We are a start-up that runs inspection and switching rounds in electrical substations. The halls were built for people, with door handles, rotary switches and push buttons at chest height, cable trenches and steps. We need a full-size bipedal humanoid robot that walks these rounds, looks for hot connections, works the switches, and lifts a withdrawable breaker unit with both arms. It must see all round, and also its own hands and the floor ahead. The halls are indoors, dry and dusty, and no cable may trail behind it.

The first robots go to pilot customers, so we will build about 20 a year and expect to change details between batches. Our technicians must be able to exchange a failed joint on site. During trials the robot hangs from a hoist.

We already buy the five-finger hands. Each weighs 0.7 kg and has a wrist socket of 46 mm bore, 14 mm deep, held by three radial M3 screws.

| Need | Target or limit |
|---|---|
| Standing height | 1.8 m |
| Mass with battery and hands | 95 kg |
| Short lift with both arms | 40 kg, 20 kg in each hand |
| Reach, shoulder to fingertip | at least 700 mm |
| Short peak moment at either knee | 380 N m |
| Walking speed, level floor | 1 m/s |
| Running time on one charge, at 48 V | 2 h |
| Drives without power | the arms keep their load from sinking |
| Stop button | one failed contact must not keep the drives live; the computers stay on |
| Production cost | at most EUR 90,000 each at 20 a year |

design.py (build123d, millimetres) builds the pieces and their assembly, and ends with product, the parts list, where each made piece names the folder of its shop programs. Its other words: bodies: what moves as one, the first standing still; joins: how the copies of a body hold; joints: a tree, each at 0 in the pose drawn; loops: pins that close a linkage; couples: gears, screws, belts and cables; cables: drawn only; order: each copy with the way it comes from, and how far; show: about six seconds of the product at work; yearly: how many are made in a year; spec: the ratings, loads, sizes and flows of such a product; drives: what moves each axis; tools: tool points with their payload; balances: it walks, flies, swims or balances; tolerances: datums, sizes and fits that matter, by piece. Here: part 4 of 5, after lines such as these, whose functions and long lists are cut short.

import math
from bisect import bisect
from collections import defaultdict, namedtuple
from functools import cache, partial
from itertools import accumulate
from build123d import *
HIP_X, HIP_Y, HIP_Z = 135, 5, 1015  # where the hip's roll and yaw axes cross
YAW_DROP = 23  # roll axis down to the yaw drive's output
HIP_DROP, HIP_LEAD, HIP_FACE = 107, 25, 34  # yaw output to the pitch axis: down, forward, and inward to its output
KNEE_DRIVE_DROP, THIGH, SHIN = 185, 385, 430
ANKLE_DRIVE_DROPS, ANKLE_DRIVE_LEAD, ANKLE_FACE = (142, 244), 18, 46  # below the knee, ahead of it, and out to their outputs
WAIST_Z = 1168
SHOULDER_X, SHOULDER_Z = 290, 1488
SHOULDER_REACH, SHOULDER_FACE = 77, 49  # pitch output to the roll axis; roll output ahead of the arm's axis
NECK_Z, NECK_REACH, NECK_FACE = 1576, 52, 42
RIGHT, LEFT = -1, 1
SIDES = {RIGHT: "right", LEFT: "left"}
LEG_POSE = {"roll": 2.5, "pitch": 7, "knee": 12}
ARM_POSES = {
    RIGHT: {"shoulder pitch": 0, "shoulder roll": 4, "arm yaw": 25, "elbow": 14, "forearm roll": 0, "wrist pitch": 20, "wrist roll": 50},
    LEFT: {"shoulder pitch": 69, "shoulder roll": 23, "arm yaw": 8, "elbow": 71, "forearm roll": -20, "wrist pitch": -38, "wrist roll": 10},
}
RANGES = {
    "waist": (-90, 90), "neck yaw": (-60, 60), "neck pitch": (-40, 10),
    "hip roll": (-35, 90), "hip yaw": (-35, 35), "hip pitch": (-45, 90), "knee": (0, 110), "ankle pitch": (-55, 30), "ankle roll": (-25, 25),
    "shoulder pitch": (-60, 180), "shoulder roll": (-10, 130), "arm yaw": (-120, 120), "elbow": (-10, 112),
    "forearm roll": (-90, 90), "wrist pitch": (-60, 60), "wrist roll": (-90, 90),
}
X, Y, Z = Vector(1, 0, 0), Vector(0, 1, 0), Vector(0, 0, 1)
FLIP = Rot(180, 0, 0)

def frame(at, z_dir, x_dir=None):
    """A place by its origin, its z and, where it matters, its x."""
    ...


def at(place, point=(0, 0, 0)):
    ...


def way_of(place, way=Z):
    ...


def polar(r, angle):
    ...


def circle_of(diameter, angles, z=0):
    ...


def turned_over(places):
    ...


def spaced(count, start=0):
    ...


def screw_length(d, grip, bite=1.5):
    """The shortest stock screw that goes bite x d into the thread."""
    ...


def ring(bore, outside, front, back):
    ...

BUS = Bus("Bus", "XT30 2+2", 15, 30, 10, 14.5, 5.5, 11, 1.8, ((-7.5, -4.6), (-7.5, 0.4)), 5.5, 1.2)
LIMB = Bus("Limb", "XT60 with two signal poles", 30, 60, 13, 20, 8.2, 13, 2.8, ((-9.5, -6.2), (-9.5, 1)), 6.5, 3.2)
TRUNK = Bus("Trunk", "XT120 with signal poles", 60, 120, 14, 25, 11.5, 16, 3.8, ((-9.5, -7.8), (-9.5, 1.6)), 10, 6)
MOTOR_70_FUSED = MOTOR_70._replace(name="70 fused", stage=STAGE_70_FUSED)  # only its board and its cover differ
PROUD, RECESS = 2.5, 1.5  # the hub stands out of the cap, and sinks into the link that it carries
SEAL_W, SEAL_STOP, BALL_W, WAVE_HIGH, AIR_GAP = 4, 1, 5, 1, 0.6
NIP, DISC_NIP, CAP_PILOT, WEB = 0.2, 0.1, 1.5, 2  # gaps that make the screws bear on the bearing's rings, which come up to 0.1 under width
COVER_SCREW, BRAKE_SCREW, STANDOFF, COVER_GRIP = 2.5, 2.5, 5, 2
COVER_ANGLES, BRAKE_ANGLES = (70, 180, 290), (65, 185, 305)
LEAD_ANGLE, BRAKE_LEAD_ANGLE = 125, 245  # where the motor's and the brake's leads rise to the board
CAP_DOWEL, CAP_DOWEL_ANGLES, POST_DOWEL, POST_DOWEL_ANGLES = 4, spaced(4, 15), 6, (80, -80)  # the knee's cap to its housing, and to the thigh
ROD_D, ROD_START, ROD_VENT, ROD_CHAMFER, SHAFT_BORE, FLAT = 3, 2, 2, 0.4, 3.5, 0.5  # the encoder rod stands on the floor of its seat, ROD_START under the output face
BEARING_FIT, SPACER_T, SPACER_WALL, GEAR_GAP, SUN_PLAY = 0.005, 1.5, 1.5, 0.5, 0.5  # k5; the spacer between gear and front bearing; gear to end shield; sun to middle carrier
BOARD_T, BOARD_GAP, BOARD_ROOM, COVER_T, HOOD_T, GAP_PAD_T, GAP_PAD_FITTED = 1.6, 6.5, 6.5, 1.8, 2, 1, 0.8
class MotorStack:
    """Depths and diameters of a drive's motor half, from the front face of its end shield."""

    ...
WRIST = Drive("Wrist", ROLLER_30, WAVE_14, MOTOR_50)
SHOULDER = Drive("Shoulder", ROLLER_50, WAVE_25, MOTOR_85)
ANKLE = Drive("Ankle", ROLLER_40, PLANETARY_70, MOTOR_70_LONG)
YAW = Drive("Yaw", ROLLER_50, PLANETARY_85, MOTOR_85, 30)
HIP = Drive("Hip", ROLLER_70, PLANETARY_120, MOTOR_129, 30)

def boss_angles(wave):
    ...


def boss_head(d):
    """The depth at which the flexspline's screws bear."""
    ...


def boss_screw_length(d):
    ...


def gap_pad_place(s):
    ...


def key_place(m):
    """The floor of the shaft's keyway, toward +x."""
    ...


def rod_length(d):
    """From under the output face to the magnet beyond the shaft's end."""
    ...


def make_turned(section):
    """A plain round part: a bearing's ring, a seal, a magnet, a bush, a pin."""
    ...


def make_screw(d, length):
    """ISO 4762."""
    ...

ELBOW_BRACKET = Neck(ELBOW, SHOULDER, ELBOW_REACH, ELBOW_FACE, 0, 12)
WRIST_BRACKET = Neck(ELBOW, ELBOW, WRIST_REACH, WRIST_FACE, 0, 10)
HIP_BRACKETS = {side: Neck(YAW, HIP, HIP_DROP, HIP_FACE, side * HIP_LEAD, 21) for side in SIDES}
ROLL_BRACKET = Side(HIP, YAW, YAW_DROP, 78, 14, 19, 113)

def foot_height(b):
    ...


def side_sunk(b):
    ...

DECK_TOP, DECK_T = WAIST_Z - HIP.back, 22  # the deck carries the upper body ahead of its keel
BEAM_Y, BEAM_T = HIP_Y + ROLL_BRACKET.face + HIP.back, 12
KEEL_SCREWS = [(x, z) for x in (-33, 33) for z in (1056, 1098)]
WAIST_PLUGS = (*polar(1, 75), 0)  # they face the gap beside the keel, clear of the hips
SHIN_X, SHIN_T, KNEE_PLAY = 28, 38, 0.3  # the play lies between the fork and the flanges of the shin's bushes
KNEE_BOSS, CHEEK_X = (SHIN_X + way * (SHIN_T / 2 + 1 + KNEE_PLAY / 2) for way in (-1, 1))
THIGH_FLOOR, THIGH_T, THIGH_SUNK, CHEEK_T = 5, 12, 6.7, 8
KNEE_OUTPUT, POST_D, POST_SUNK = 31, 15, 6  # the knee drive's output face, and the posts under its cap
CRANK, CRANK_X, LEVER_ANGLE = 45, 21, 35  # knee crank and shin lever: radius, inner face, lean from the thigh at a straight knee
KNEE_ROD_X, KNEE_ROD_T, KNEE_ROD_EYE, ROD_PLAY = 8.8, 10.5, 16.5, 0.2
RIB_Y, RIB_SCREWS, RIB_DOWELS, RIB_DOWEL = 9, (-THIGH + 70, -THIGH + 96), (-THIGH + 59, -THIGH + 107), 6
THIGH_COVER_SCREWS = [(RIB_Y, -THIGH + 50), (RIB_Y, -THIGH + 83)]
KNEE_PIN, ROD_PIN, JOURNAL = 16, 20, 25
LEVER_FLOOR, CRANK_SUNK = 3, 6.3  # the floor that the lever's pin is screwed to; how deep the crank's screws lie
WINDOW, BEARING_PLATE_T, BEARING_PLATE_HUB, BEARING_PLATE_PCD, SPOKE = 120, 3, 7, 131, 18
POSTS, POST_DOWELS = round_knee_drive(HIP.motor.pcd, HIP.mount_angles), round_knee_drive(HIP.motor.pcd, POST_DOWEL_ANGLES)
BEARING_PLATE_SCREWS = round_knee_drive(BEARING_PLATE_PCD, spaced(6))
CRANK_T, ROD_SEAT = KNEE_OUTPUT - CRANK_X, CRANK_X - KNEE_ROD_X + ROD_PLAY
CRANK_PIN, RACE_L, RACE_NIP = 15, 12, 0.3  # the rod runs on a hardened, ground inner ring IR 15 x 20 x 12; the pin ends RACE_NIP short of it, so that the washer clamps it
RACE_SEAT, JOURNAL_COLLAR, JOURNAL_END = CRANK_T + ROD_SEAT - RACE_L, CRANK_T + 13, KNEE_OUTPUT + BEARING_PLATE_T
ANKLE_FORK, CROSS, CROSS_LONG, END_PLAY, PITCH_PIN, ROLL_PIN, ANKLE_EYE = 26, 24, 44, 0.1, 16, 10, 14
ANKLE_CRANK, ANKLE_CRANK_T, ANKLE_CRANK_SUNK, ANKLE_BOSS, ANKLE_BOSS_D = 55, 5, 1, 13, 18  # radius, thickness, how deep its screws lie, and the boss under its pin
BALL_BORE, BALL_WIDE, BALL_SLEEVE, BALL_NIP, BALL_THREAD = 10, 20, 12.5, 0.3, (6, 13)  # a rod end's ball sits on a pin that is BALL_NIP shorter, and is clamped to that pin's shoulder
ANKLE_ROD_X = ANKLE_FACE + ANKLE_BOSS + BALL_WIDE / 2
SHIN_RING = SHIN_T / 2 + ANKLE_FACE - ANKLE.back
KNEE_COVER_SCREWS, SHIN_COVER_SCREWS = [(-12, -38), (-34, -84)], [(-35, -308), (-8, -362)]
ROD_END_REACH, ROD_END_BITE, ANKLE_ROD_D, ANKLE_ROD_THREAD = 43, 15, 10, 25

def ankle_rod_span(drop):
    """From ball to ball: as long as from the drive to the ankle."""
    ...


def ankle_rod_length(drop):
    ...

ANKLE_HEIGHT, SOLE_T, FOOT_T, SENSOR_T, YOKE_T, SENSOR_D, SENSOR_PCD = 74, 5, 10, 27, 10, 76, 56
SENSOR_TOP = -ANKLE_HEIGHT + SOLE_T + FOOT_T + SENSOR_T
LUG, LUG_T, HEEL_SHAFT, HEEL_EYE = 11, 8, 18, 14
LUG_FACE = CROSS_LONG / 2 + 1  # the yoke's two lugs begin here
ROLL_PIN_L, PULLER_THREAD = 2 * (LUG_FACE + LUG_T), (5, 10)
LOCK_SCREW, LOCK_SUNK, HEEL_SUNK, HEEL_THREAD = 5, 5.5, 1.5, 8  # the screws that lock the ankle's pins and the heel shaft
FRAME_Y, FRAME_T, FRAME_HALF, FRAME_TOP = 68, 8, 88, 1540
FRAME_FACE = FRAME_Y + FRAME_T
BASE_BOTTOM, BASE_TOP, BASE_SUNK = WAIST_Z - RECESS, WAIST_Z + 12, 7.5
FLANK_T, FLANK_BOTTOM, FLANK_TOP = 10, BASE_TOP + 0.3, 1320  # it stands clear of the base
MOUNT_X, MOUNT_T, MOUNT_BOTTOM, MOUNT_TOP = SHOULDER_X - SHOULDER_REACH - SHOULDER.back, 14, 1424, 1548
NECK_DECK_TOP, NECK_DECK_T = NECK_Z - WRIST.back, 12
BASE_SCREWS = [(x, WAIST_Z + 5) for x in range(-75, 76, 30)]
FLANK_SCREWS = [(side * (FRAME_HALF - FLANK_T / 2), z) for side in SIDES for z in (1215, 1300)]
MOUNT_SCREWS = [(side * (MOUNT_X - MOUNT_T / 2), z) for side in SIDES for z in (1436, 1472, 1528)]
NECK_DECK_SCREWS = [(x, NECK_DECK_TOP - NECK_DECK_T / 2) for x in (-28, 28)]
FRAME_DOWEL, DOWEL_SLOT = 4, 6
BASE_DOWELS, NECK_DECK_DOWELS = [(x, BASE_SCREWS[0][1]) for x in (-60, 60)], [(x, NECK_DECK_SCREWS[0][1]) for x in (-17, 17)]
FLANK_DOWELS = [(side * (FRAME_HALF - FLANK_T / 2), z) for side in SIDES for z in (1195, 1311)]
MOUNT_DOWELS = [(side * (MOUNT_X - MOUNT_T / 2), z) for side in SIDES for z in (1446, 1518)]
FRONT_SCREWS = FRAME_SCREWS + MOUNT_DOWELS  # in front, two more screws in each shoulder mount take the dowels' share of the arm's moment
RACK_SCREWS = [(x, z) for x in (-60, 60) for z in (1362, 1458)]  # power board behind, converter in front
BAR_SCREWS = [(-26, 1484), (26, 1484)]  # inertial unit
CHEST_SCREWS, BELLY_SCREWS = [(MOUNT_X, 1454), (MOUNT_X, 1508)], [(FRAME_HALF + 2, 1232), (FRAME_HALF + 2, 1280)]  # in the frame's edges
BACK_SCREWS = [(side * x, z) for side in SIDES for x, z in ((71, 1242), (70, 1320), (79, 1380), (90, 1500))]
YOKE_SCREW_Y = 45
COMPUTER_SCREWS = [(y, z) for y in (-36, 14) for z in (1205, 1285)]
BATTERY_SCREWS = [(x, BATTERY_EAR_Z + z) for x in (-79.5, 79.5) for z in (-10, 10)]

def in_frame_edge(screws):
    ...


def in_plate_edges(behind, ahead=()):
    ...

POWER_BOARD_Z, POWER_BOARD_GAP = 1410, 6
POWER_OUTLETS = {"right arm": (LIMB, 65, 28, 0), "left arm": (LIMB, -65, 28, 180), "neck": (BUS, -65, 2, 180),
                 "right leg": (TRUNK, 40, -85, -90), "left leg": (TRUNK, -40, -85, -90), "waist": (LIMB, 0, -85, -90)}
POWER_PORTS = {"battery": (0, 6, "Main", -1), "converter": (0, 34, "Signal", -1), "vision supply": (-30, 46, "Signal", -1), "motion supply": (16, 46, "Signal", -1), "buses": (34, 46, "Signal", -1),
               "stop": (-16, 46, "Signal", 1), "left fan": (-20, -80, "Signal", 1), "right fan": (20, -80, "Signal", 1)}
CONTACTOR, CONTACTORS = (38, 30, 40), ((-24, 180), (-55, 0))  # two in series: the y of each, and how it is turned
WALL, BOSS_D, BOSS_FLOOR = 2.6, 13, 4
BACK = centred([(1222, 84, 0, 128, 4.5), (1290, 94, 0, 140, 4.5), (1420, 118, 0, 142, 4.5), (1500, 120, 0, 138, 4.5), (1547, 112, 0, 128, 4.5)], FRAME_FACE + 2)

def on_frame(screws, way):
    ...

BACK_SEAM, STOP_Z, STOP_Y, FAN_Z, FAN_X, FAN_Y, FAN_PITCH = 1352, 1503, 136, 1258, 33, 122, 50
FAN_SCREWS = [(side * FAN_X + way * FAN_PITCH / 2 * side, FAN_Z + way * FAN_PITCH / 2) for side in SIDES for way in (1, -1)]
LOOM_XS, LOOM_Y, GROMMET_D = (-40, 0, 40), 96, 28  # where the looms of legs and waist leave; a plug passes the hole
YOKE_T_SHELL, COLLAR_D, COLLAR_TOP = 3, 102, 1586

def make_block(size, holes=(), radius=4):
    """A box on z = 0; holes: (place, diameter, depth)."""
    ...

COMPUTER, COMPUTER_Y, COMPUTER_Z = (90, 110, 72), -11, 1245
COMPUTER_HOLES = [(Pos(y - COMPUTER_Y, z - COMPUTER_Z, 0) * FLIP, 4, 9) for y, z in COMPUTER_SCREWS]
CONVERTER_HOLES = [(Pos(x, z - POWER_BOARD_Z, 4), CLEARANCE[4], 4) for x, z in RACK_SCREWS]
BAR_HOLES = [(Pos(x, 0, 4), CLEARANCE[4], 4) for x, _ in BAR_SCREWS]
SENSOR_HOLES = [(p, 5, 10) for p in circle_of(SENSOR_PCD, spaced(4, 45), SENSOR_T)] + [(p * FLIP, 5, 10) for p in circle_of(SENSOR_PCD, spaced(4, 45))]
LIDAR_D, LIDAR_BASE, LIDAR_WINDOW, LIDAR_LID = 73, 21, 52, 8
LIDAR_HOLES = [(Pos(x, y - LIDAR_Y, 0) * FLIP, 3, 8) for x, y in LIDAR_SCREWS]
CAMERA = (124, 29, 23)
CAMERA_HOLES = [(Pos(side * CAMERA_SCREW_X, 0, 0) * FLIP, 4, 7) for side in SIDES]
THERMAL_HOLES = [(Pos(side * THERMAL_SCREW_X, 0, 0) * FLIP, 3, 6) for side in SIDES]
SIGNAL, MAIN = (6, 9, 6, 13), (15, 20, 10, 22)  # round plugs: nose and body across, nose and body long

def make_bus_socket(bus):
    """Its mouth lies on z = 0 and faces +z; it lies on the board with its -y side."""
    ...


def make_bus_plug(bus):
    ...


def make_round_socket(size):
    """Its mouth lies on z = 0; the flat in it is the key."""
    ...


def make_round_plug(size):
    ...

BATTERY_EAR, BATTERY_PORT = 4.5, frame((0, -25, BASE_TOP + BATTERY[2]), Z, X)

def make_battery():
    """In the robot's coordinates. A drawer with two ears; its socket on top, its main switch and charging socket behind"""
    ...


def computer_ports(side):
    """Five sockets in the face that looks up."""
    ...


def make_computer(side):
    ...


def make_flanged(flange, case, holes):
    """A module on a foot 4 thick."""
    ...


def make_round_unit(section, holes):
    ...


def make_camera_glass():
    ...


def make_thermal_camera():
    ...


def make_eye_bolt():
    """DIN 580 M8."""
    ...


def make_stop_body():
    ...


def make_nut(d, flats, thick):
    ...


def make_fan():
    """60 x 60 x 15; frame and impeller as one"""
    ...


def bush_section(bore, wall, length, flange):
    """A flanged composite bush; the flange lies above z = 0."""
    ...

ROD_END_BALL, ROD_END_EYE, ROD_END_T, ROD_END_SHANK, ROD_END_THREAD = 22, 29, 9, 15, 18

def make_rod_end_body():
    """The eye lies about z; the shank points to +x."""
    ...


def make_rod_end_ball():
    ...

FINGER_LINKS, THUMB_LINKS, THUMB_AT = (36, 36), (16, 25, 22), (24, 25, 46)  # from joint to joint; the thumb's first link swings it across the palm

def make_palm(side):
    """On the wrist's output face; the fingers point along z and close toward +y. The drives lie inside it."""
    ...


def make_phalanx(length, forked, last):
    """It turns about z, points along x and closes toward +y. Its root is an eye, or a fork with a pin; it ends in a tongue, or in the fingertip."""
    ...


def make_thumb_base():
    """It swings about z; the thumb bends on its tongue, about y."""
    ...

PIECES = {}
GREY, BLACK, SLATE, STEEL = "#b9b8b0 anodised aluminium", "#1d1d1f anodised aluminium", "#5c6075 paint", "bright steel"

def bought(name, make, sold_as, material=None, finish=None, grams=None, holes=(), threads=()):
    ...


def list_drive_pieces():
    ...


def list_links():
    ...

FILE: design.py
def list_bought():
    for name, bore, wall, length, flange in (("Knee bush", KNEE_PIN, 1, 12, 24), ("Knee rod bush", ROD_PIN, 1.5, 11.5, 30), ("Journal bush", JOURNAL, 1.5, 11.5, 35),
                                             ("Ankle pitch bush", PITCH_PIN, 1, 7, 24), ("Ankle roll bush", ROLL_PIN, 1, 9, 18)):
        bought(name, partial(make_turned, bush_section(bore + 0.02, wall, length, flange)), f"flanged composite bush {bore} x {bore + 2 * wall:g} x {length}, flange {flange}",
               "steel, bronze and PTFE", "bronze", round(bore * wall / 3))
    race = [(CRANK_PIN, 0, 0.3), (ROD_PIN, 0, 0.5), (ROD_PIN, -RACE_L, 0.5), (CRANK_PIN, -RACE_L, 0.3)]
    bought("Crank pin race", partial(make_turned, race), f"inner ring IR {CRANK_PIN} x {ROD_PIN} x {RACE_L}, hardened and ground, Ra 0.2", "bearing steel", "ground steel", 13)
    bought("Knee washer", partial(make_turned, ring(8.4, 24, -2, 0)), "large washer ISO 7093 M8", "steel", "zinc steel", 6)
    bought("Rod end eye", make_rod_end_body, "female rod end M10, high misalignment 30 degrees, bore 10, 17 kN", "steel", "zinc steel", 52,
           threads=[{"male": False, "d": ANKLE_ROD_D, "pitch": 1.5, "from": [ROD_END_REACH, 0, 0], "to": [ROD_END_REACH - ROD_END_THREAD, 0, 0]}])
    bought("Rod end ball", make_rod_end_ball, PIECES["Rod end eye"][1]["bought"], "bearing steel", STEEL, 31)
    bought("Rod end washer", partial(make_turned, ring(6.4, 17, -3, 0)), "heavy washer DIN 7349 M6", "steel", "zinc steel", 4.6)
    bought("Lock nut", partial(make_nut, ANKLE_ROD_D, 16, 5), "ISO4035 M10")
    bought("Foot sensor", partial(make_round_unit, [(0, 0), (SENSOR_D, 0), (SENSOR_D, -12), (SENSOR_D - 4, -12), (SENSOR_D - 4, -15), (SENSOR_D, -15), (SENSOR_D, -SENSOR_T), (0, -SENSOR_T)], SENSOR_HOLES),
           "six-axis force and torque sensor 76 x 27, 2.8 kN, CAN, 48 V 1 W", "aluminium", GREY, 290, SENSOR_HOLES)
    bought("Battery", make_battery, "lithium battery pack 48 V 22 Ah, 100 A, 200 A peak, with protection, thermistor, main fuse, switch and keyed sockets", "lithium cells in an aluminium case", "black paint", 6200)
    bought("Motion computer", partial(make_computer, RIGHT), "fanless real-time computer, 12 V 25 W, 6 CAN FD channels", "aluminium", "#8f908c paint", 750, COMPUTER_HOLES)
    bought("Vision computer", partial(make_computer, LEFT), "fanless vision computer, 12 V 40 W, USB 3 and Ethernet", "aluminium", "#8f908c paint", 750, COMPUTER_HOLES)
    bought("Converter", partial(make_flanged, (132, 108), (106, 108, 28), CONVERTER_HOLES), "DC-DC converter 48 V to 12 V 15 A", "aluminium", "aluminium", 480)
    bought("Inertial unit", partial(make_flanged, (62, 32), (40, 32, 18), BAR_HOLES), "inertial measuring unit, CAN, 12 V 0.5 W", "aluminium", "orange paint", 45)
    bought("Contactor", partial(make_block, CONTACTOR, (), 2), "DC contactor for boards, 60 V 100 A, 200 A peak, coil 48 V 3 W, with a mirror contact", "plastic and copper", "black plastic", 90)
    for bus in (BUS, LIMB, TRUNK):
        rating, yellow = f"{bus.sold_as}, {bus.amps} A, {bus.peak} A peak", "#d9c41e plastic"
        bought(f"{bus.name} socket", partial(make_bus_socket, bus), f"keyed board socket, lying, {rating}", "pa6 and brass", yellow, bus.grams)
        bought(f"{bus.name} plug", partial(make_bus_plug, bus), f"keyed cable plug {rating}", "pa6 and brass", yellow, 1.5 * bus.grams)
        bought(f"{bus.name} terminator", partial(make_bus_plug, bus), f"keyed plug {bus.sold_as}, 120 ohm across the bus, power poles blind", "pa6 and brass", yellow, bus.grams)
        bought(f"{bus.name} blind plug", partial(make_bus_plug, bus), f"keyed blind plug {bus.sold_as}", "pa6", yellow, bus.grams / 2)
    for name, size, rating in (("Signal", SIGNAL, "12 poles, 5 A"), ("Main", MAIN, "2 poles, 100 A, 200 A peak")):
        bought(f"{name} socket", partial(make_round_socket, size), f"keyed round board socket {size[1]} mm, {rating}", "pa6 and brass", "black plastic", size[1] ** 3 / 1000)
        bought(f"{name} plug", partial(make_round_plug, size), f"keyed round cable plug {size[1]} mm, {rating}", "pa6 and brass", "black plastic", size[1] ** 3 / 500)
    bought("Board spacer", partial(make_turned, ring(4.3, 8, -POWER_BOARD_GAP, 0)), "spacer sleeve 4.3 x 8 x 6", "pa6", "white plastic", 0.3)
    bought("Lifting eye", make_eye_bolt, "eye bolt DIN580 M8, 140 kg, steel C15E, zinc-plated", "steel", "zinc steel", 55, threads=[{"male": True, "d": 8, "pitch": 1.25, "from": [0, 0, 0], "to": [0, 0, -13]}])
    stop = "latching mushroom stop switch, short body, 22 mm, 2 NC, 60 V 1 A"
    bought("Stop button body", make_stop_body, stop, "pa6", "black plastic", 42, threads=[{"male": True, "d": 22, "pitch": 1.5, "from": [0, 0, -0.5], "to": [0, 0, -16]}])
    bought("Stop button head", partial(make_turned, [(0, -11), (20, -11), (20, -20), (40, -20), (40, -39, 6), (0, -39)]), stop, "pa6", "red plastic", 14)
    bought("Stop button nut", partial(make_nut, 22, 27, 6), stop, "pa6", "grey plastic", 4, threads=[{"male": False, "d": 22, "pitch": 1.5, "from": [0, 0, 0], "to": [0, 0, 6]}])
    bought("Fan", make_fan, "axial fan 60 x 60 x 15, 12 V 1.6 W, 28 m3/h", "pbt, glass-filled", "black plastic", 41)
    for name, d in (("Loom grommet", TRUNK.cable), ("Waist grommet", LIMB.cable)):
        grommet = [(d + 0.1, 2), (GROMMET_D + 4, 2, 0.8), (GROMMET_D + 4, 0), (GROMMET_D + 0.05, 0), (GROMMET_D + 0.05, -WALL), (GROMMET_D + 2, -WALL), (GROMMET_D - 1, -WALL - 2), (d + 0.1, -WALL - 2)]
        bought(name, partial(make_turned, grommet), f"split rubber grommet with cord grip, hole {GROMMET_D}, cable {d}", "rubber EPDM", "black rubber", 5)
    bought("Fan insert", partial(make_turned, ring(3, 4, 0, 6)), "INSERT M3x6")
    lidar = "lidar, 360 degrees, 73 x 81, Ethernet, 12 V 10 W"
    bought("Lidar base", partial(make_round_unit, ring(0, LIDAR_D, -LIDAR_BASE, 0), LIDAR_HOLES), lidar, "aluminium", "#d8dadc paint", 170, LIDAR_HOLES)
    bought("Lidar window", partial(make_turned, ring(0, LIDAR_D - 1, -LIDAR_BASE - LIDAR_WINDOW, -LIDAR_BASE)), lidar, "polycarbonate", "#0f8792 plastic", 220)
    bought("Lidar lid", partial(make_turned, [(0, 0), (LIDAR_D, 0), (LIDAR_D, -LIDAR_LID, 3), (0, -LIDAR_LID)]), lidar, "aluminium", "#d8dadc paint", 50)
    camera = "stereo depth and colour camera 124 x 29 x 26, USB 3, 5 V 3.5 W"
    bought("Depth camera", partial(make_block, CAMERA, CAMERA_HOLES, 10), camera, "aluminium", "#a8a8a4 paint", 104, CAMERA_HOLES)
    bought("Depth camera glass", make_camera_glass, camera, "glass", "black plastic", 12)
    bought("Thermal camera", make_thermal_camera, "thermal camera core 24 x 24 with a germanium lens, USB, 5 V 0.5 W", "aluminium", "black paint", 12, THERMAL_HOLES)
    for side, colour in ((RIGHT, "#e4e0d2 plastic"), (LEFT, "#242424 plastic")):
        n, unit = SIDES[side].title(), f"dexterous {SIDES[side]} hand, eleven finger actuators inside, CAN, 48 V 50 W"
        bought(f"{n} palm", partial(make_palm, side), unit, "aluminium and plastic", colour, 560)
        bought(f"{n} finger", partial(make_phalanx, FINGER_LINKS[0], False, False), unit, "aluminium and rubber", colour, 16)
        bought(f"{n} fingertip", partial(make_phalanx, FINGER_LINKS[1], True, True), unit, "aluminium and rubber", colour, 12)
        for name, make in (("thumb base", make_thumb_base), ("thumb", partial(make_phalanx, THUMB_LINKS[1], True, False)), ("thumb tip", partial(make_phalanx, THUMB_LINKS[2], True, True))):
            bought(f"{n} {name}", make, unit, "aluminium and rubber", "#8d9092 plastic", 9)


list_drive_pieces()
list_links()
list_bought()


# ---- Putting it together: every copy gets its place, its body and its step in the order ----
PLACES, BODIES = defaultdict(list), defaultdict(list, pelvis=[])
JOINS, JOINTS, COUPLES, LOOPS, AXES, TOOLS, CABLES, GROUPS, ORDER = [], [], [], [], [], [], [], [], []
AHEAD = [0, -400, 0]
CHAIN_ENDS = ("waist out", "neck pitch out")
UNUSED = ("waist branch", "hip yaw out", "hip pitch branch", "knee out")
LIMITS = {"waist": (104, 152), "hip roll": (162, 300)}  # N m, rated and peak; their drivers are set lower than motor and gear allow, to suit the frames; against its usual direction the hip roll gives 200 at most
PLUG_LENGTHS = {"Signal": SIGNAL[3], "Main": MAIN[3], **{bus.name: bus.plug for bus in (BUS, LIMB, TRUNK)}}
SOCKETS, ENDS, COVERS = {}, {}, {}  # by name: (kind, copy, body, place of its mouth); (body, place where a cable leaves); (piece, drive, place, body)


def put(name, place, body):
    PLACES[name].append(place)
    BODIES[body].append(f"{name}-{len(PLACES[name])}")
    return BODIES[body][-1]


def step(steps, copies, way=None, travel=40):
    steps.append({"put": list(copies), **({"from": way, "travel": travel} if way else {})})


def fit(steps, name, place, body, way=None, travel=40):
    """One copy, in a step of its own."""
    copy = put(name, place, body)
    step(steps, [copy], way, travel)
    return copy


def group(name, steps):
    GROUPS.append({"group": name, "steps": steps})
    return [f"@{name}"]


def brought_in(way, travel, beyond, clear):
    """A straight way in; with beyond, from the side between other links first."""
    if not beyond:
        return {"from": list(way), "travel": travel}
    return {"path": [[round(v * (travel + clear), 3) for v in way], [round(b - v * Vector(way).dot(Vector(beyond)), 2) for b, v in zip(beyond, way)]]}


def screws(steps, d, length, places, body, beyond=None, clear=30):
    """Socket cap screws, 12.9, whose heads bear on those places."""
    name = f"Screw M{d:g}x{length}"
    bought(name, partial(make_screw, d, length), f"ISO4762 M{d:g}x{length}")
    ways = defaultdict(list)
    for place in places:
        ways[tuple(round(v, 4) + 0 for v in way_of(place))].append(put(name, place, body))
    for way, copies in ways.items():
        steps.append({"put": copies, **brought_in(way, length + 2, beyond, clear)})


def dowels(steps, d, places, body, piece):
    """Pressed half way into the piece, at those places on its face."""
    copies = [put(f"Dowel {d}", place * Pos(0, 0, -d), body) for place in places]
    step(steps, copies, way_of(places[0]), 2 * d)
    JOINS.extend([copy, piece, "press"] for copy in copies)


def hinge(name, on, moves, place, axis, limits=None, pose=0):
    JOINTS.append({"name": name, "type": "hinge", "on": on, "moves": moves, "at": at(place), "axis": axis, **({"range": [round(v - pose, 1) for v in limits]} if limits else {})})


def add_socket(steps, name, kind, mouth, board, body, way):
    socket = fit(steps, f"{kind} socket", mouth, body, way, 15)
    JOINS.append([socket, board, "solder"])
    SOCKETS[name] = kind, socket, body, mouth


def plug_in(steps, name):
    kind, socket, body, mouth = SOCKETS[name]
    part = "terminator" if name in CHAIN_ENDS else "blind plug" if name.endswith(UNUSED) else "plug"
    plug = fit(steps, f"{kind} {part}", mouth, body, way_of(mouth), 12)
    JOINS.append([plug, socket, "press"])  # its spring contacts grip; it is pulled by hand
    ENDS[name] = body, mouth * Pos(0, 0, PLUG_LENGTHS[kind])


def lying(bus, x, y, angle=0):
    """The mouth of a socket that lies on a board."""
    return Pos(x, y, BOARD_T + bus.high / 2) * Rot(0, 0, angle) * frame((0, 0, 0), X, Y)


def build_motor(label, d, case, on, black):
    """The motor half of a drive. Gives its group, the motor's two parts, and the gear's input."""
    m, s, n, size, spins = d.motor, d.stack, f"Motor {d.motor.name}", f"Motor {d.motor.od}", f"{label} rotor"
    depth = lambda t: case * Pos(0, 0, -d.shield - t)
    front, rear, rotor_steps, shield_steps, steps = way_of(case), way_of(case, -Z), [], [], []
    shaft = fit(rotor_steps, f"{n} shaft", depth(0), spins)
    JOINS.append([fit(rotor_steps, "Encoder rod bush", depth(s.floor) * FLIP, spins, rear, 10), shaft, "press"])
    fit(rotor_steps, "Rotor key", depth(0) * key_place(m), spins, way_of(case, X), 10)
    hub = fit(rotor_steps, f"{n} rotor hub", depth(0), spins, rear)
    rotor = fit(rotor_steps, f"{n} rotor", depth(s.rotor), spins, front)

    def bearing(steps, t, way):
        """It lies in its seat first; the shaft is pressed into the inner ring, which is backed through the seat's open end."""
        rings = put(f"Bearing {m.ball.name} outer ring", depth(t + BALL_W), on), put(f"Bearing {m.ball.name} inner ring", depth(t + BALL_W), spins)
        step(steps, rings, way)
        JOINS.append([rings[1], shaft, "press"])
        return rings[0]

    housing = fit(steps, f"{d.name} drive {black}motor housing", case, on)
    fit(steps, f"Wave washer {m.ball.od}", depth(s.wall + BALL_W + WAVE_HIGH), on, front)
    bearing(steps, s.wall, front)
    if m.brake:
        brake = put(f"{n} brake body", depth(s.wall), on), put(f"{n} brake disc", depth(s.wall), spins)
        step(steps, brake, front)
        screws(steps, BRAKE_SCREW, 8, [depth(s.rear) * p for p in turned_over(circle_of(m.brake.od - 6, BRAKE_ANGLES))], on)
        JOINS.append([brake[1], shaft, "glue"])
    stator = put(f"{n} stator stack", depth(s.stack), on), put(f"{n} windings", depth(s.stack), on)
    step(steps, stator, front)
    step(steps, group(f"{label} rotor", rotor_steps), front, 60)
    shield = fit(shield_steps, f"{size} end shield", depth(0), on)
    outer = bearing(shield_steps, 1, rear)
    step(steps, group(f"{label} end shield", shield_steps), front)
    fit(steps, f"Bearing spacer {m.ball.bore}", depth(-GEAR_GAP), spins, front)
    gear = fit(steps, f"{d.name} drive {'wave generator' if d.wave else 'sun gear'}", case, spins, front)
    code = fit(steps, f"{size} encoder ring", depth(s.wall + BALL_W), spins, rear)
    JOINS.extend([[hub, shaft, "press"], [rotor, hub, "glue"], [stator[0], housing, "glue"], [outer, shield, "glue"], [gear, shaft, "glue"], [code, shaft, "glue"]])
    if m.stage.pad:
        JOINS.append([fit(steps, f"{size} gap pad", depth(s.board - GAP_PAD_FITTED) * gap_pad_place(s) * FLIP, on, rear), housing, "glue"])
    for lead in s.leads:  # the three phases
        CABLES.append({"d": s.lead_d, "finish": "black silicone", "through": [[on, at(depth(t) * Rot(0, 0, LEAD_ANGLE), (*lead, 0)), rear] for t in (s.wall - 1, s.board)]})
    if m.brake:
        CABLES.append({"d": 1.8, "finish": "red silicone", "through": [[on, at(depth(t), (*s.brake_lead, 0)), rear] for t in (s.wall - 1.5, s.board)]})
    return group(f"{label} motor", steps), [stator[0], rotor], gear

def build_drive(label, d, case, out, on, moves, axis, limits, pose=0, black="", cover="cover", fused=False):
    """A whole drive, built and tried on the bench, with its axis. case and out: the places of its housing and of its output.
    black: "band" or "all", for how much of it is black; fused: a thin lead leaves it. Gives its group."""
    r, g, m, s, n, knee = d.roller, d.gear, d.motor, d.stack, f"{d.name} drive", label.endswith("knee")
    size, layout = (f"Motor {MOTOR_70_FUSED.name}", MotorStack(MOTOR_70_FUSED)) if fused else (f"Motor {m.od}", s)
    front, rear, steps, band = way_of(case), way_of(case, -Z), [], "black " if black else ""
    housing = fit(steps, f"{n} {band}gear housing", case, on)
    rings = put(f"Crossed roller {r.bore} outer ring", case * Pos(0, 0, -d.bearing), on), put(f"Crossed roller {r.bore} inner ring", out * Pos(0, 0, -d.bearing), moves)
    step(steps, rings, front)
    hub = fit(steps, f"{n} hub", out, moves, front)
    if knee:
        dowels(steps, CAP_DOWEL, [case * p for p in circle_of(d.cap_pcd, CAP_DOWEL_ANGLES, -d.bearing - NIP)], on, housing)
    cap = fit(steps, "Knee drive cap" if knee else f"{n} {band}cap", case, on, front, 70)
    screws(steps, r.cap_screw, screw_length(r.cap_screw, d.bearing + NIP - d.cap_head), [case * p for p in circle_of(d.cap_pcd, d.cap_angles, -d.cap_head)], on)
    seal = fit(steps, f"Lip seal {r.hub}", case * Pos(0, 0, SEAL_W + SEAL_STOP - d.bearing), on, front)
    dowel = fit(steps, f"Dowel {r.dowel}", out * Pos(r.pcd / 2, 0, -r.dowel - 2), moves, front)
    if d.wave:
        fit(steps, f"{n} clamp disc", out, moves, rear, 50)
        output = fit(steps, f"{n} flexspline", out, moves, rear, 50)
        fit(steps, f"{n} washer ring", out, moves, rear, 50)
        screws(steps, g.boss_screw, boss_screw_length(d), [out * p for p in turned_over(circle_of(g.boss_pcd, boss_angles(g), -boss_head(d)))], moves)
    fit(steps, f"{n} {'circular spline' if d.wave else 'ring gear'}", case, on, rear)
    screws(steps, g.screw, screw_length(g.screw, g.width, 1.3 if d.wave else 2), [case * p for p in turned_over(circle_of(g.pcd, spaced(g.screws), -d.gear_end))], on)
    if not d.wave:
        output = fit(steps, f"{n} planet carrier", out, moves, rear)
        screws(steps, r.screw, screw_length(r.screw, d.spigot - r.screw - 0.5, 1), [out * Pos(-r.pcd / 2, 0, -r.screw - 0.5)], moves)
    motor, parts, gear = build_motor(label, d, case, on, "black " if black == "all" else "")
    step(steps, motor, rear, 90)
    screws(steps, m.screw, screw_length(m.screw, d.tie_head - d.joint, 1.3), [case * p for p in turned_over(circle_of(m.pcd, d.tie_angles, -d.tie_head))], on)
    rod = fit(steps, f"{n} encoder rod", out * Pos(0, 0, -ROD_START) * FLIP, moves, rear, 110)
    magnet = fit(steps, "Output encoder magnet", out * Pos(0, 0, -ROD_START - rod_length(d)), moves, rear)
    board, top = case * Pos(0, 0, -d.shield - s.board) * FLIP, case * Pos(0, 0, -d.shield - s.top)
    driver = fit(steps, f"{size} driver board", board, on, rear)
    for end, (bus, angle, y) in layout.sockets.items():
        add_socket(steps, f"{label} {end}", bus.name, board * Rot(0, 0, angle) * lying(bus, layout.mouth, y), driver, on, rear)
    step(steps, [put("Board standoff", top * p, on) for p in turned_over(circle_of(s.post_pcd, COVER_ANGLES))], rear, 10)
    COVERS[label] = f"{size} {cover}", d, top, on
    JOINS.extend([[seal, cap, "press"], [dowel, hub, "press"], [rod, hub, "glue"], [magnet, rod, "glue"]])
    hinge(label, on, moves, case, axis, limits, pose)
    hinge(f"{label} rotor", on, f"{label} rotor", case, axis)
    COUPLES.append({"follows": f"{label} rotor", "drive": label, "ratio": -d.ratio if d.wave else d.ratio, "between": [gear, output], "unit": True})
    gain = d.ratio * (0.7 if d.wave else 0.85)  # through the gear's efficiency
    rated, peak = map(min, zip((g.rated, g.peak), (m.torque * gain, m.peak * gain), *(limit for joint, limit in LIMITS.items() if label.endswith(joint))))
    AXES.append({"joint": label, "by": parts, "rated": round(rated, 1), "peak": round(peak), "speed": round(6 * m.rpm / d.ratio), "brake": bool(m.brake)})
    return group(f"{label} drive", steps)


def plug_drive(steps, drive, beyond=None):
    """Its plugs, and the cover over them."""
    label = drive[0].removeprefix("@").removesuffix(" drive")
    cover, d, place, body = COVERS[label]
    for end in d.stack.sockets:
        plug_in(steps, f"{label} {end}")
    steps.append({"put": [put(cover, place, body)], **brought_in(way_of(place, -Z), 24, beyond, 0)})
    screws(steps, COVER_SCREW, 5, [place * p for p in turned_over(circle_of(d.stack.post_pcd, COVER_ANGLES, -STANDOFF - COVER_GRIP))], body, beyond, 4)


def mount_drive(steps, drive, d, case, thick, body, beyond=None):
    """Slides a drive, tail first, into a ring of that thickness, and screws it to the ring."""
    step(steps, drive, way_of(case), d.length - d.back + 18)
    m = d.motor
    screws(steps, m.screw, screw_length(m.screw, thick + d.back - d.joint, 1.1), [case * p for p in turned_over(circle_of(m.pcd, d.mount_angles, -d.back - thick))], body, beyond)
    plug_drive(steps, drive, beyond)


def screw_to_output(steps, d, out, grip, body, beyond=None):
    r = d.roller
    length = screw_length(r.screw, grip, 1.3) if d.wave else screw_length(r.screw, grip + d.spigot, 1)
    screws(steps, r.screw, length, [out * p for p in circle_of(r.pcd, d.output_angles, grip)], body, beyond)


def add_neck_bracket(name, b, out, body, drive, case):
    fit(ORDER, name, out, body, way_of(out), 15)
    screw_to_output(ORDER, b.on, out, foot_height(b), body)
    mount_drive(ORDER, drive, b.holds, case, b.ring, body, AHEAD if b in (ELBOW_BRACKET, WRIST_BRACKET) else None)


def add_side_bracket(name, b, out, body, drive, case):
    steps = []
    fit(steps, name, out, body)
    mount_drive(steps, drive, b.holds, case, b.ring, body)
    step(ORDER, group(body, steps), way_of(out), 120)
    screw_to_output(ORDER, b.on, out, b.plate - side_sunk(b), body)


def leg_frames(side, base):
    hip = base * Pos(side * HIP_X, HIP_Y, HIP_Z) * Rot(0, -side * LEG_POSE["roll"], 0)
    thigh = hip * Pos(0, -HIP_LEAD, -YAW_DROP - HIP_DROP) * Rot(-LEG_POSE["pitch"], 0, 0) * Pos(-side * (HIP_FACE + THIGH_T), 0, 0)
    shin = thigh * Pos(side * SHIN_X, 0, -THIGH) * Rot(LEG_POSE["knee"], 0, 0)
    return hip, thigh, shin, shin * Pos(0, 0, -SHIN) * Rot(LEG_POSE["pitch"] - LEG_POSE["knee"], 0, 0)


BASE = Pos(0, 0, ANKLE_HEIGHT - leg_frames(LEFT, Pos())[3].position.Z)  # sets the soles on the floor


def build_pelvis():
    fit(ORDER, "Pelvis deck", BASE, "pelvis")
    case = BASE * frame((0, 0, WAIST_Z), Z, WAIST_PLUGS)
    mount_drive(ORDER, build_drive("waist", HIP, case, BASE * Pos(0, 0, WAIST_Z), "pelvis", "torso", [0, 0, 1], RANGES["waist"]), HIP, case, DECK_T, "pelvis")
    fit(ORDER, "Pelvis beam", BASE, "pelvis", [0, 1, 0])
    screws(ORDER, 6, 25, [BASE * frame((x, BEAM_Y + BEAM_T, z), Y) for x, z in KEEL_SCREWS], "pelvis")


def build_hip(side, hip, thigh):
    s, b = SIDES[side], ROLL_BRACKET
    case, out = BASE * frame((side * HIP_X, HIP_Y + b.face, HIP_Z), -Y, Z), hip * frame((0, b.face, 0), -Y, -Z)
    drive = build_drive(f"{s} hip roll", HIP, case, out, "pelvis", f"{s} hip", [0, -side, 0], RANGES["hip roll"], LEG_POSE["roll"], "all")
    mount_drive(ORDER, drive, HIP, case, BEAM_T, "pelvis")
    fit(ORDER, "Hip roll bracket", out, f"{s} hip", way_of(out), 15)
    screw_to_output(ORDER, HIP, out, b.plate, f"{s} hip")
    case, out = (hip * frame((0, 0, -YAW_DROP), -Z, way) for way in (Y, side * X))
    drive = build_drive(f"{s} hip yaw", YAW, case, out, f"{s} hip", f"{s} hip bracket", way_of(hip, side * Z), RANGES["hip yaw"], 0, "all")
    mount_drive(ORDER, drive, YAW, case, b.ring, f"{s} hip")
    case = hip * frame((-side * HIP_FACE, -HIP_LEAD, -YAW_DROP - HIP_DROP), -side * X, Y)
    drive = build_drive(f"{s} hip pitch", HIP, case, thigh * frame((side * THIGH_T, 0, 0), -side * X, -Z), f"{s} hip bracket", f"{s} thigh", way_of(hip, -X), RANGES["hip pitch"], LEG_POSE["pitch"], cover="grey cover")
    add_neck_bracket(f"{s.title()} hip bracket", HIP_BRACKETS[side], out, f"{s} hip bracket", drive, case)


def build_foot(side, foot):
    """Gives the group of the foot."""
    s, body, steps = SIDES[side], f"{SIDES[side]} foot", []
    ENDS[f"{s} foot sensor"] = body, foot * frame((*polar(SENSOR_D / 2, 90 - side * 50), SENSOR_TOP - 6), (*polar(1, 90 - side * 50), 0))
    yoke = fit(steps, "Foot yoke", foot, body)
    fit(steps, "Foot sensor", foot * Pos(0, 0, SENSOR_TOP - SENSOR_T), body, [0, 0, -1])
    screws(steps, 5, 12, [foot * p for p in circle_of(SENSOR_PCD, spaced(4, 45), SENSOR_TOP + YOKE_T - 5.3)], body)
    plate = fit(steps, "Foot plate", foot, body, [0, 0, -1])
    screws(steps, 5, 12, [foot * p for p in turned_over(circle_of(SENSOR_PCD, spaced(4, 45), SOLE_T - ANKLE_HEIGHT + 5.3))], body)
    JOINS.append([fit(steps, "Sole", foot * Pos(0, 0, -ANKLE_HEIGHT), body, [0, 0, -1]), plate, "glue"])
    for way in (1, -1):
        JOINS.append([fit(steps, "Ankle roll bush", foot * frame((0, way * LUG_FACE, 0), -way * Y), body, [0, -way, 0], 12), yoke, "press"])
    JOINS.append([fit(steps, "Heel shaft", foot * frame((0, ANKLE_CRANK, 0), -X, Y), body, [1, 0, 0], 90), yoke, "glue"])
    screws(steps, LOCK_SCREW, 10, [foot * frame((0, ANKLE_CRANK + HEEL_EYE - HEEL_SUNK, 0), Y)], body)
    return group(body, steps)


def build_ankle(steps, side, cross, foot):
    """The cross goes into the shin's fork on its pitch pin, and the foot onto the cross; the roll pin passes through all three, and one screw locks both pins."""
    body, end = f"{SIDES[side]} ankle cross", cross * frame((side * SHIN_T / 2, 0, 0), side * X, Y)
    fit(steps, "Ankle cross", cross, body, way_of(cross, -Z))
    fit(steps, "Ankle pitch pin", end, body, way_of(end), 45)
    step(steps, build_foot(side, foot), [0, 0, -1])
    fit(steps, "Ankle roll pin", cross * frame((0, -ROLL_PIN_L / 2, 0), -Y, side * X), body, way_of(cross, -Y), 70)
    screws(steps, LOCK_SCREW, 18, [end * Pos(0, 0, -LOCK_SUNK)], body)


def crank_angle(heel, drop):
    """Where an ankle crank stands, up from straight back, for a heel ball at that point of the shin's coordinates."""
    to_heel = Vector(heel.Y + ANKLE_DRIVE_LEAD, heel.Z + drop)
    rod = ankle_rod_span(drop) ** 2 - (abs(heel.X) - ANKLE_ROD_X) ** 2
    return math.degrees(math.atan2(to_heel.Y, to_heel.X) + math.acos((ANKLE_CRANK ** 2 + to_heel.length ** 2 - rod) / (2 * ANKLE_CRANK * to_heel.length)))


def build_ankle_drive(steps, side, shin, foot, which):
    """One of the two drives in a shin, with its crank; gives what is needed to hang its rod later."""
    s, drop, way = SIDES[side], ANKLE_DRIVE_DROPS[which], side * (1, -1)[which]
    label = f"{s} {('outer', 'inner')[which]} ankle crank"
    heel = foot * Pos(way * ANKLE_ROD_X, ANKLE_CRANK, 0)
    angle = crank_angle((shin.inverse() * heel).position, drop)
    centre = (way * ANKLE_FACE, -ANKLE_DRIVE_LEAD, -drop)
    case, out = shin * frame(centre, way * X, Y), shin * frame(centre, way * X, (0, *polar(1, angle)))
    drive = build_drive(label, ANKLE, case, out, f"{s} shin", label, way_of(shin, X), RANGES["ankle pitch"], angle, cover=("cover", "slate cover")[which], fused=which == 1)
    mount_drive(steps, drive, ANKLE, case, SHIN_RING, f"{s} shin")
    fit(steps, "Ankle crank", out, label, way_of(out), 15)
    screw_to_output(steps, ANKLE, out, ANKLE_CRANK_T - ANKLE_CRANK_SUNK, label)
    return label, out * Pos(ANKLE_CRANK, 0, ANKLE_BOSS + BALL_WIDE / 2), heel * frame((0, 0, 0), way * X), drop


def build_ankle_rod(side, crank, top, bottom, drop):
    body, foot, steps = crank.replace("crank", "rod"), f"{SIDES[side]} foot", []
    along, across = (bottom.position - top.position).normalized(), Vector(way_of(top))
    across -= along * across.dot(along)
    start = frame(top.position + along * (ankle_rod_span(drop) - ankle_rod_length(drop)) / 2, along)
    fit(steps, "Long ankle rod" if drop == ANKLE_DRIVE_DROPS[0] else "Short ankle rod", start, body)
    for ball, carrier, inward in ((top, crank, along), (bottom, foot, -along)):
        eye = frame(ball.position, across, inward)
        fit(steps, "Lock nut", eye * frame((ROD_END_REACH, 0, 0), X), body, way_of(eye, -X))
        step(steps, [put("Rod end eye", eye, body), put("Rod end ball", ball, carrier)], way_of(eye, -X))
    step(ORDER, group(body, steps), list((Vector(way_of(top)) + Vector(way_of(bottom))).normalized()), 30)  # onto both pins at once; the balls swivel to suit
    for ball, carrier in ((top, crank), (bottom, foot)):
        fit(ORDER, "Rod end washer", ball * Pos(0, 0, BALL_WIDE / 2), carrier, way_of(ball), 10)
        screws(ORDER, BALL_THREAD[0], 14, [ball * Pos(0, 0, BALL_WIDE / 2 + 3)], carrier)
    JOINTS.append({"name": body, "type": "ball", "on": crank, "moves": body, "at": at(top), "axis": [round(v, 5) for v in along]})
    LOOPS.append({"between": [body, foot], "at": at(bottom), "type": "ball"})


def build_leg(side):
    s = SIDES[side]
    hip, thigh, shin, cross = leg_frames(side, BASE)
    foot, upper, lower, rod = Pos(cross.position), f"{s} thigh", f"{s} shin", f"{s} knee rod"
    outward, inward, lateral = way_of(thigh, side * X), way_of(thigh, -side * X), way_of(thigh, X)
    build_hip(side, hip, thigh)

    # the shin with its drives, foot and knee rod
    steps, rod_steps = [], []
    bone = fit(steps, f"{s.title()} shin", shin, lower)
    for way in (1, -1):  # wrapped bushes are sold oversize for H7 bores; they are drawn as fitted
        JOINS.append([fit(steps, "Knee bush", shin * frame((way * SHIN_T / 2, 0, 0), way * X), lower, way_of(shin, way * X)), bone, "press"])
        bush = fit(steps, "Ankle pitch bush", shin * frame((way * ANKLE_FORK / 2, 0, -SHIN), -way * X), lower, way_of(shin, -way * X), 9)
        JOINS.append([bush, bone, "press"])
    cranks = [build_ankle_drive(steps, side, shin, foot, which) for which in (0, 1)]
    build_ankle(steps, side, cross, foot)
    throw = polar(CRANK, 90 + LEVER_ANGLE + LEG_POSE["knee"])
    eyes = [thigh * frame((side * KNEE_ROD_X, throw[0], throw[1] - drop), side * X, -Z) for drop in (KNEE_DRIVE_DROP, THIGH)]
    link = fit(rod_steps, "Knee rod", eyes[0], rod)
    JOINS.extend([fit(rod_steps, "Knee rod bush", eye * Pos(0, 0, KNEE_ROD_T), rod, outward), link, "press"] for eye in eyes)
    step(steps, group(rod, rod_steps), inward)
    JOINS.append([fit(steps, "Lever pin", eyes[1] * Pos(0, 0, -ROD_PLAY) * FLIP, lower, inward), bone, "glue"])
    screws(steps, 8, 16, [eyes[1] * Pos(0, 0, SHIN_X + SHIN_T / 2 - KNEE_ROD_X)], lower)
    shin_group = group(lower, steps)

    # the thigh and the knee's fork: the pin goes in before the cheek is tightened
    on_plate, steps = lambda x, places, way=1: [thigh * frame((side * x, y, z), way * side * X) for y, z in places], []
    plate = fit(steps, f"{s.title()} thigh plate", thigh, upper)
    dowels(steps, POST_DOWEL, on_plate(KNEE_OUTPUT + PROUD, POST_DOWELS), upper, plate)
    dowels(steps, RIB_DOWEL, on_plate(CHEEK_X, [(RIB_Y, z) for z in RIB_DOWELS]), upper, plate)
    step(ORDER, group(upper, steps), inward, 15)
    screw_to_output(ORDER, HIP, thigh * frame((side * THIGH_T, 0, 0), -side * X, -Z), THIGH_T - THIGH_SUNK, upper, AHEAD)
    step(ORDER, shin_group, outward, 80)
    fit(ORDER, "Knee pin", thigh * frame((0, 0, -THIGH), -side * X), upper, inward, 62)
    fit(ORDER, f"{s.title()} knee cheek", thigh, upper, outward)
    screws(ORDER, 8, 20, on_plate(CHEEK_X + CHEEK_T, [(RIB_Y, z) for z in RIB_SCREWS]), upper)
    end = thigh * frame((side * (CHEEK_X + CHEEK_T), 0, -THIGH), side * X)
    fit(ORDER, "Knee washer", end, upper, outward)
    screws(ORDER, 8, 14, [end * Pos(0, 0, 2)], upper)

    # the knee drive: its crank's pin enters the rod, and the bearing plate goes onto its journal
    centre, crank, steps = (side * KNEE_OUTPUT, 0, -KNEE_DRIVE_DROP), f"{s} knee crank", []
    case, out = thigh * frame(centre, -side * X, Y), thigh * frame(centre, -side * X, (0, *throw))
    drive = build_drive(f"{s} knee", HIP, case, out, upper, crank, lateral, RANGES["knee"], LEG_POSE["knee"], cover="grey cover")
    step(steps, drive)
    arm = fit(steps, "Knee crank", out, crank, inward, 15)
    screw_to_output(steps, HIP, out, CRANK_T - CRANK_SUNK, crank)
    JOINS.append([fit(steps, "Crank pin race", out * Pos(CRANK, 0, RACE_SEAT), crank, inward, 15), arm, "glue"])
    step(ORDER, group(crank, steps), outward, 60)
    screws(ORDER, 5, 35, on_plate(POST_SUNK, POSTS, -1), upper, AHEAD)
    end, window, steps = eyes[0] * Pos(0, 0, -ROD_PLAY) * FLIP, case * Pos(0, 0, KNEE_OUTPUT), []
    fit(ORDER, "Knee washer", end, crank, inward)
    screws(ORDER, 8, 12, [end * Pos(0, 0, 2)], crank, AHEAD)
    spider = fit(steps, "Knee bearing plate", window, upper)
    JOINS.append([fit(steps, "Journal bush", window * Pos(0, 0, BEARING_PLATE_T), upper, inward), spider, "press"])
    step(ORDER, group(f"{s} knee bearing plate", steps), inward, 20)
    screws(ORDER, 4, 8, on_plate(-BEARING_PLATE_T, BEARING_PLATE_SCREWS, -1), upper, AHEAD)
    hinge(f"{s} knee pivot", upper, lower, shin, lateral)
    hinge(rod, crank, rod, eyes[0] * Pos(0, 0, KNEE_ROD_T / 2), lateral)
    LOOPS.append({"between": [rod, lower], "at": at(eyes[1], (0, 0, KNEE_ROD_T / 2)), "axis": lateral})
    hinge(f"{s} ankle pitch", lower, f"{s} ankle cross", cross, lateral, RANGES["ankle pitch"], LEG_POSE["pitch"] - LEG_POSE["knee"])
    hinge(f"{s} ankle roll", f"{s} ankle cross", f"{s} foot", foot, [0, side, 0], RANGES["ankle roll"], LEG_POSE["roll"])
    for linkage in cranks:
        build_ankle_rod(side, *linkage)

    fit(ORDER, f"{s.title()} thigh cover", thigh, upper, outward, 100)
    screws(ORDER, 4, 10, [thigh * frame((side * (CHEEK_X + CHEEK_T + BOSS_FLOOR), y, z), side * X) for y, z in THIGH_COVER_SCREWS], upper)
    plug_drive(ORDER, drive)
    for name, places in (("Knee cover", KNEE_COVER_SCREWS), ("Shin cover", SHIN_COVER_SCREWS)):
        fit(ORDER, name, shin, lower, way_of(shin, -Y), 110)
        screws(ORDER, 4, 10, [shin * frame((way * (SHIN_T / 2 + BOSS_FLOOR), y, z), way * X) for way in (1, -1) for y, z in places], lower, AHEAD)


def frame_screws(places, way=1):
    screws(ORDER, 5, 16, [BASE * p for p in on_frame(places, way)], "torso")


def dowelled(name, place, behind, ahead=()):
    """The first steps of a plate between the frames: itself, and the dowels in its edges."""
    steps = []
    plate = fit(steps, name, BASE * place, "torso")
    for edge in filter(None, (in_plate_edges(behind), in_plate_edges((), ahead))):
        dowels(steps, FRAME_DOWEL, [BASE * p for p in edge], "torso", plate)
    return steps


def build_torso():
    """The rear frame goes onto the base; each further plate goes into its dowel holes from the front, and is screwed at once."""
    t, ahead, behind, up = "torso", [0, -1, 0], [0, 1, 0], [0, 0, 1]
    on_side = lambda places, side: [(x, z) for x, z in places if x * side > 0]
    step(ORDER, group("torso base", dowelled("Torso base", Pos(), BASE_DOWELS, BASE_DOWELS)), up)
    screw_to_output(ORDER, HIP, BASE * Pos(0, 0, WAIST_Z), BASE_TOP - WAIST_Z - BASE_SUNK, t)
    fit(ORDER, "Rear frame", BASE * Pos(0, FRAME_FACE, 0), t, behind)
    frame_screws(BASE_SCREWS)
    for side, computer, ports in ((RIGHT, "Motion computer", ("inertial port", "motion link", "motion buses", "motion power")),
                                  (LEFT, "Vision computer", ("vision link", "thermal port", "depth port", "lidar port", "vision power"))):
        steps = dowelled(f"{SIDES[side].title()} flank", Pos(side * (FRAME_HALF - FLANK_T / 2), 0, 0), on_side(FLANK_DOWELS, side))
        place = BASE * frame((side * FRAME_HALF, COMPUTER_Y, COMPUTER_Z), side * X, Y)
        case = fit(steps, computer, place, t, [side, 0, 0])
        for name, port in zip(ports, computer_ports(side)):
            SOCKETS[name] = "Signal", case, t, place * port
            plug_in(steps, name)
        screws(steps, 4, 12, [BASE * frame((side * (FRAME_HALF - FLANK_T + 4.3), y, z), -side * X) for y, z in COMPUTER_SCREWS], t)
        step(ORDER, group(f"{SIDES[side]} flank", steps), ahead, 160)
        frame_screws(on_side(FLANK_SCREWS, side))
    for side in SIDES:
        s, face, pose = SIDES[side], (side * (SHOULDER_X - SHOULDER_REACH), 0, SHOULDER_Z), ARM_POSES[side]["shoulder pitch"]
        steps = dowelled("Shoulder mount", Pos(side * (MOUNT_X - MOUNT_T / 2), 0, 0), on_side(MOUNT_DOWELS, side))
        case, out = BASE * frame(face, side * X, -Z), BASE * Pos(face) * Rot(-pose, 0, 0) * frame((0, 0, 0), side * X, Y)
        mount_drive(steps, build_drive(f"{s} shoulder pitch", SHOULDER, case, out, t, f"{s} shoulder", [-1, 0, 0], RANGES["shoulder pitch"], pose), SHOULDER, case, MOUNT_T, t)
        step(ORDER, group(f"{s} shoulder mount", steps), ahead, 160)
        frame_screws(on_side(MOUNT_SCREWS, side))
    steps, case = dowelled("Neck deck", Pos(), NECK_DECK_DOWELS), BASE * frame((0, 0, NECK_Z), Z, X)
    mount_drive(steps, build_drive("neck yaw", WRIST, case, BASE * Pos(0, 0, NECK_Z), t, "neck", up, RANGES["neck yaw"], black="band"), WRIST, case, NECK_DECK_T, t)
    step(ORDER, group("neck deck", steps), ahead, 160)
    frame_screws(NECK_DECK_SCREWS)
    fit(ORDER, "Front frame", BASE * Pos(0, -FRAME_Y, 0), t, ahead)
    frame_screws(FRONT_SCREWS, -1)

    spacers = [put("Board spacer", BASE * p, t) for p in on_frame(RACK_SCREWS, 1)]
    step(ORDER, spacers, behind)
    steps, place = [], BASE * frame((0, FRAME_FACE + POWER_BOARD_GAP, POWER_BOARD_Z), Y, -X)
    board = fit(steps, "Power board", place, t)
    JOINS.extend([fit(steps, "Contactor", place * Pos(0, y, BOARD_T) * Rot(0, 0, angle), t, behind), board, "solder"] for y, angle in CONTACTORS)
    for name, outlet in POWER_OUTLETS.items():
        add_socket(steps, name, outlet[0].name, place * lying(*outlet), board, t, behind)
        plug_in(steps, name)
    for name, (x, y, kind, way) in POWER_PORTS.items():
        mouth = place * frame((x, y, BOARD_T * (way > 0)), way * Z, X) * Pos(0, 0, (MAIN if kind == "Main" else SIGNAL)[2] + 2)
        add_socket(steps, name, kind, mouth, board, t, way_of(mouth))
        plug_in(steps, name)
    step(ORDER, group("power board", steps), behind, 60)
    screws(ORDER, 4, 14, [BASE * p * Pos(0, 0, POWER_BOARD_GAP + BOARD_T) for p in on_frame(RACK_SCREWS, 1)], t)
    for name, places, z in (("Converter", RACK_SCREWS, POWER_BOARD_Z), ("Inertial unit", BAR_SCREWS, BAR_SCREWS[0][1])):
        fit(ORDER, name, BASE * frame((0, -FRAME_FACE, z), -Y, X), t, ahead)
        screws(ORDER, 4, 10, [BASE * p * Pos(0, 0, 4) for p in on_frame(places, -1)], t)
    SOCKETS["pack"] = "Main", fit(ORDER, "Battery", BASE, t, ahead, 170), t, BASE * BATTERY_PORT
    screws(ORDER, 5, 12, [BASE * p * Pos(0, 0, BATTERY_EAR) for p in on_frame(BATTERY_SCREWS, -1)], t)
    plug_in(ORDER, "pack")


def build_shells():
    t, ahead, behind, up = "torso", [0, -1, 0], [0, 1, 0], [0, 0, 1]
    steps, stop = [], BASE * frame((0, STOP_Y, STOP_Z), Y, X)
    fit(steps, "Back shell", BASE, t)
    step(steps, [put("Stop button body", stop, t), put("Stop button head", stop, t)], behind, 60)
    fit(steps, "Stop button nut", stop * Pos(0, 0, -9), t, ahead, 50)
    step(ORDER, group("back shell", steps), behind, 80)
    steps = []
    shell = fit(steps, "Fan cowl", BASE, t)
    JOINS.extend([fit(steps, "Loom grommet" if x else "Waist grommet", BASE * Pos(x, LOOM_Y, BACK[0][0]), t, [0, 0, -1], 15), shell, "press"] for x in LOOM_XS)
    inserts = [put("Fan insert", BASE * frame((x, FAN_Y, z), -Y), t) for x, z in FAN_SCREWS]
    step(steps, inserts, ahead)
    JOINS.extend([insert, shell, "press"] for insert in inserts)  # knurled, and melted in hot
    step(steps, [put("Fan", BASE * frame((side * FAN_X, FAN_Y, FAN_Z), -Y, X), t) for side in SIDES], ahead, 60)
    screws(steps, 3, 20, [BASE * frame((x, FAN_Y - 15, z), -Y) for x, z in FAN_SCREWS], t)
    step(ORDER, group("fan cowl", steps), behind, 80)
    screws(ORDER, 4, 10, [BASE * p * Pos(0, 0, BOSS_FLOOR) for p in on_frame(BACK_SCREWS, 1)], t)
    fit(ORDER, "Belly shell", BASE, t, ahead, 80)
    steps = []
    JOINS.append([fit(steps, "Left chest shell", BASE, t), fit(steps, "Right chest shell", BASE, t, [-1, 0, 0]), "glue"])
    step(ORDER, group("chest", steps), ahead, 80)
    screws(ORDER, 4, 10, [BASE * p * Pos(0, 0, BOSS_FLOOR) for p in in_frame_edge(BELLY_SCREWS + CHEST_SCREWS)], t)
    fit(ORDER, "Shoulder yoke", BASE, t, up)
    screws(ORDER, 4, 10, [BASE * Pos(side * (MOUNT_X - MOUNT_T / 2), way * YOKE_SCREW_Y, MOUNT_TOP + YOKE_T_SHELL) for side in SIDES for way in (1, -1)], t)
    step(ORDER, [put("Lifting eye", BASE * Pos(side * (MOUNT_X - MOUNT_T / 2), 0, MOUNT_TOP), t) for side in SIDES], up)
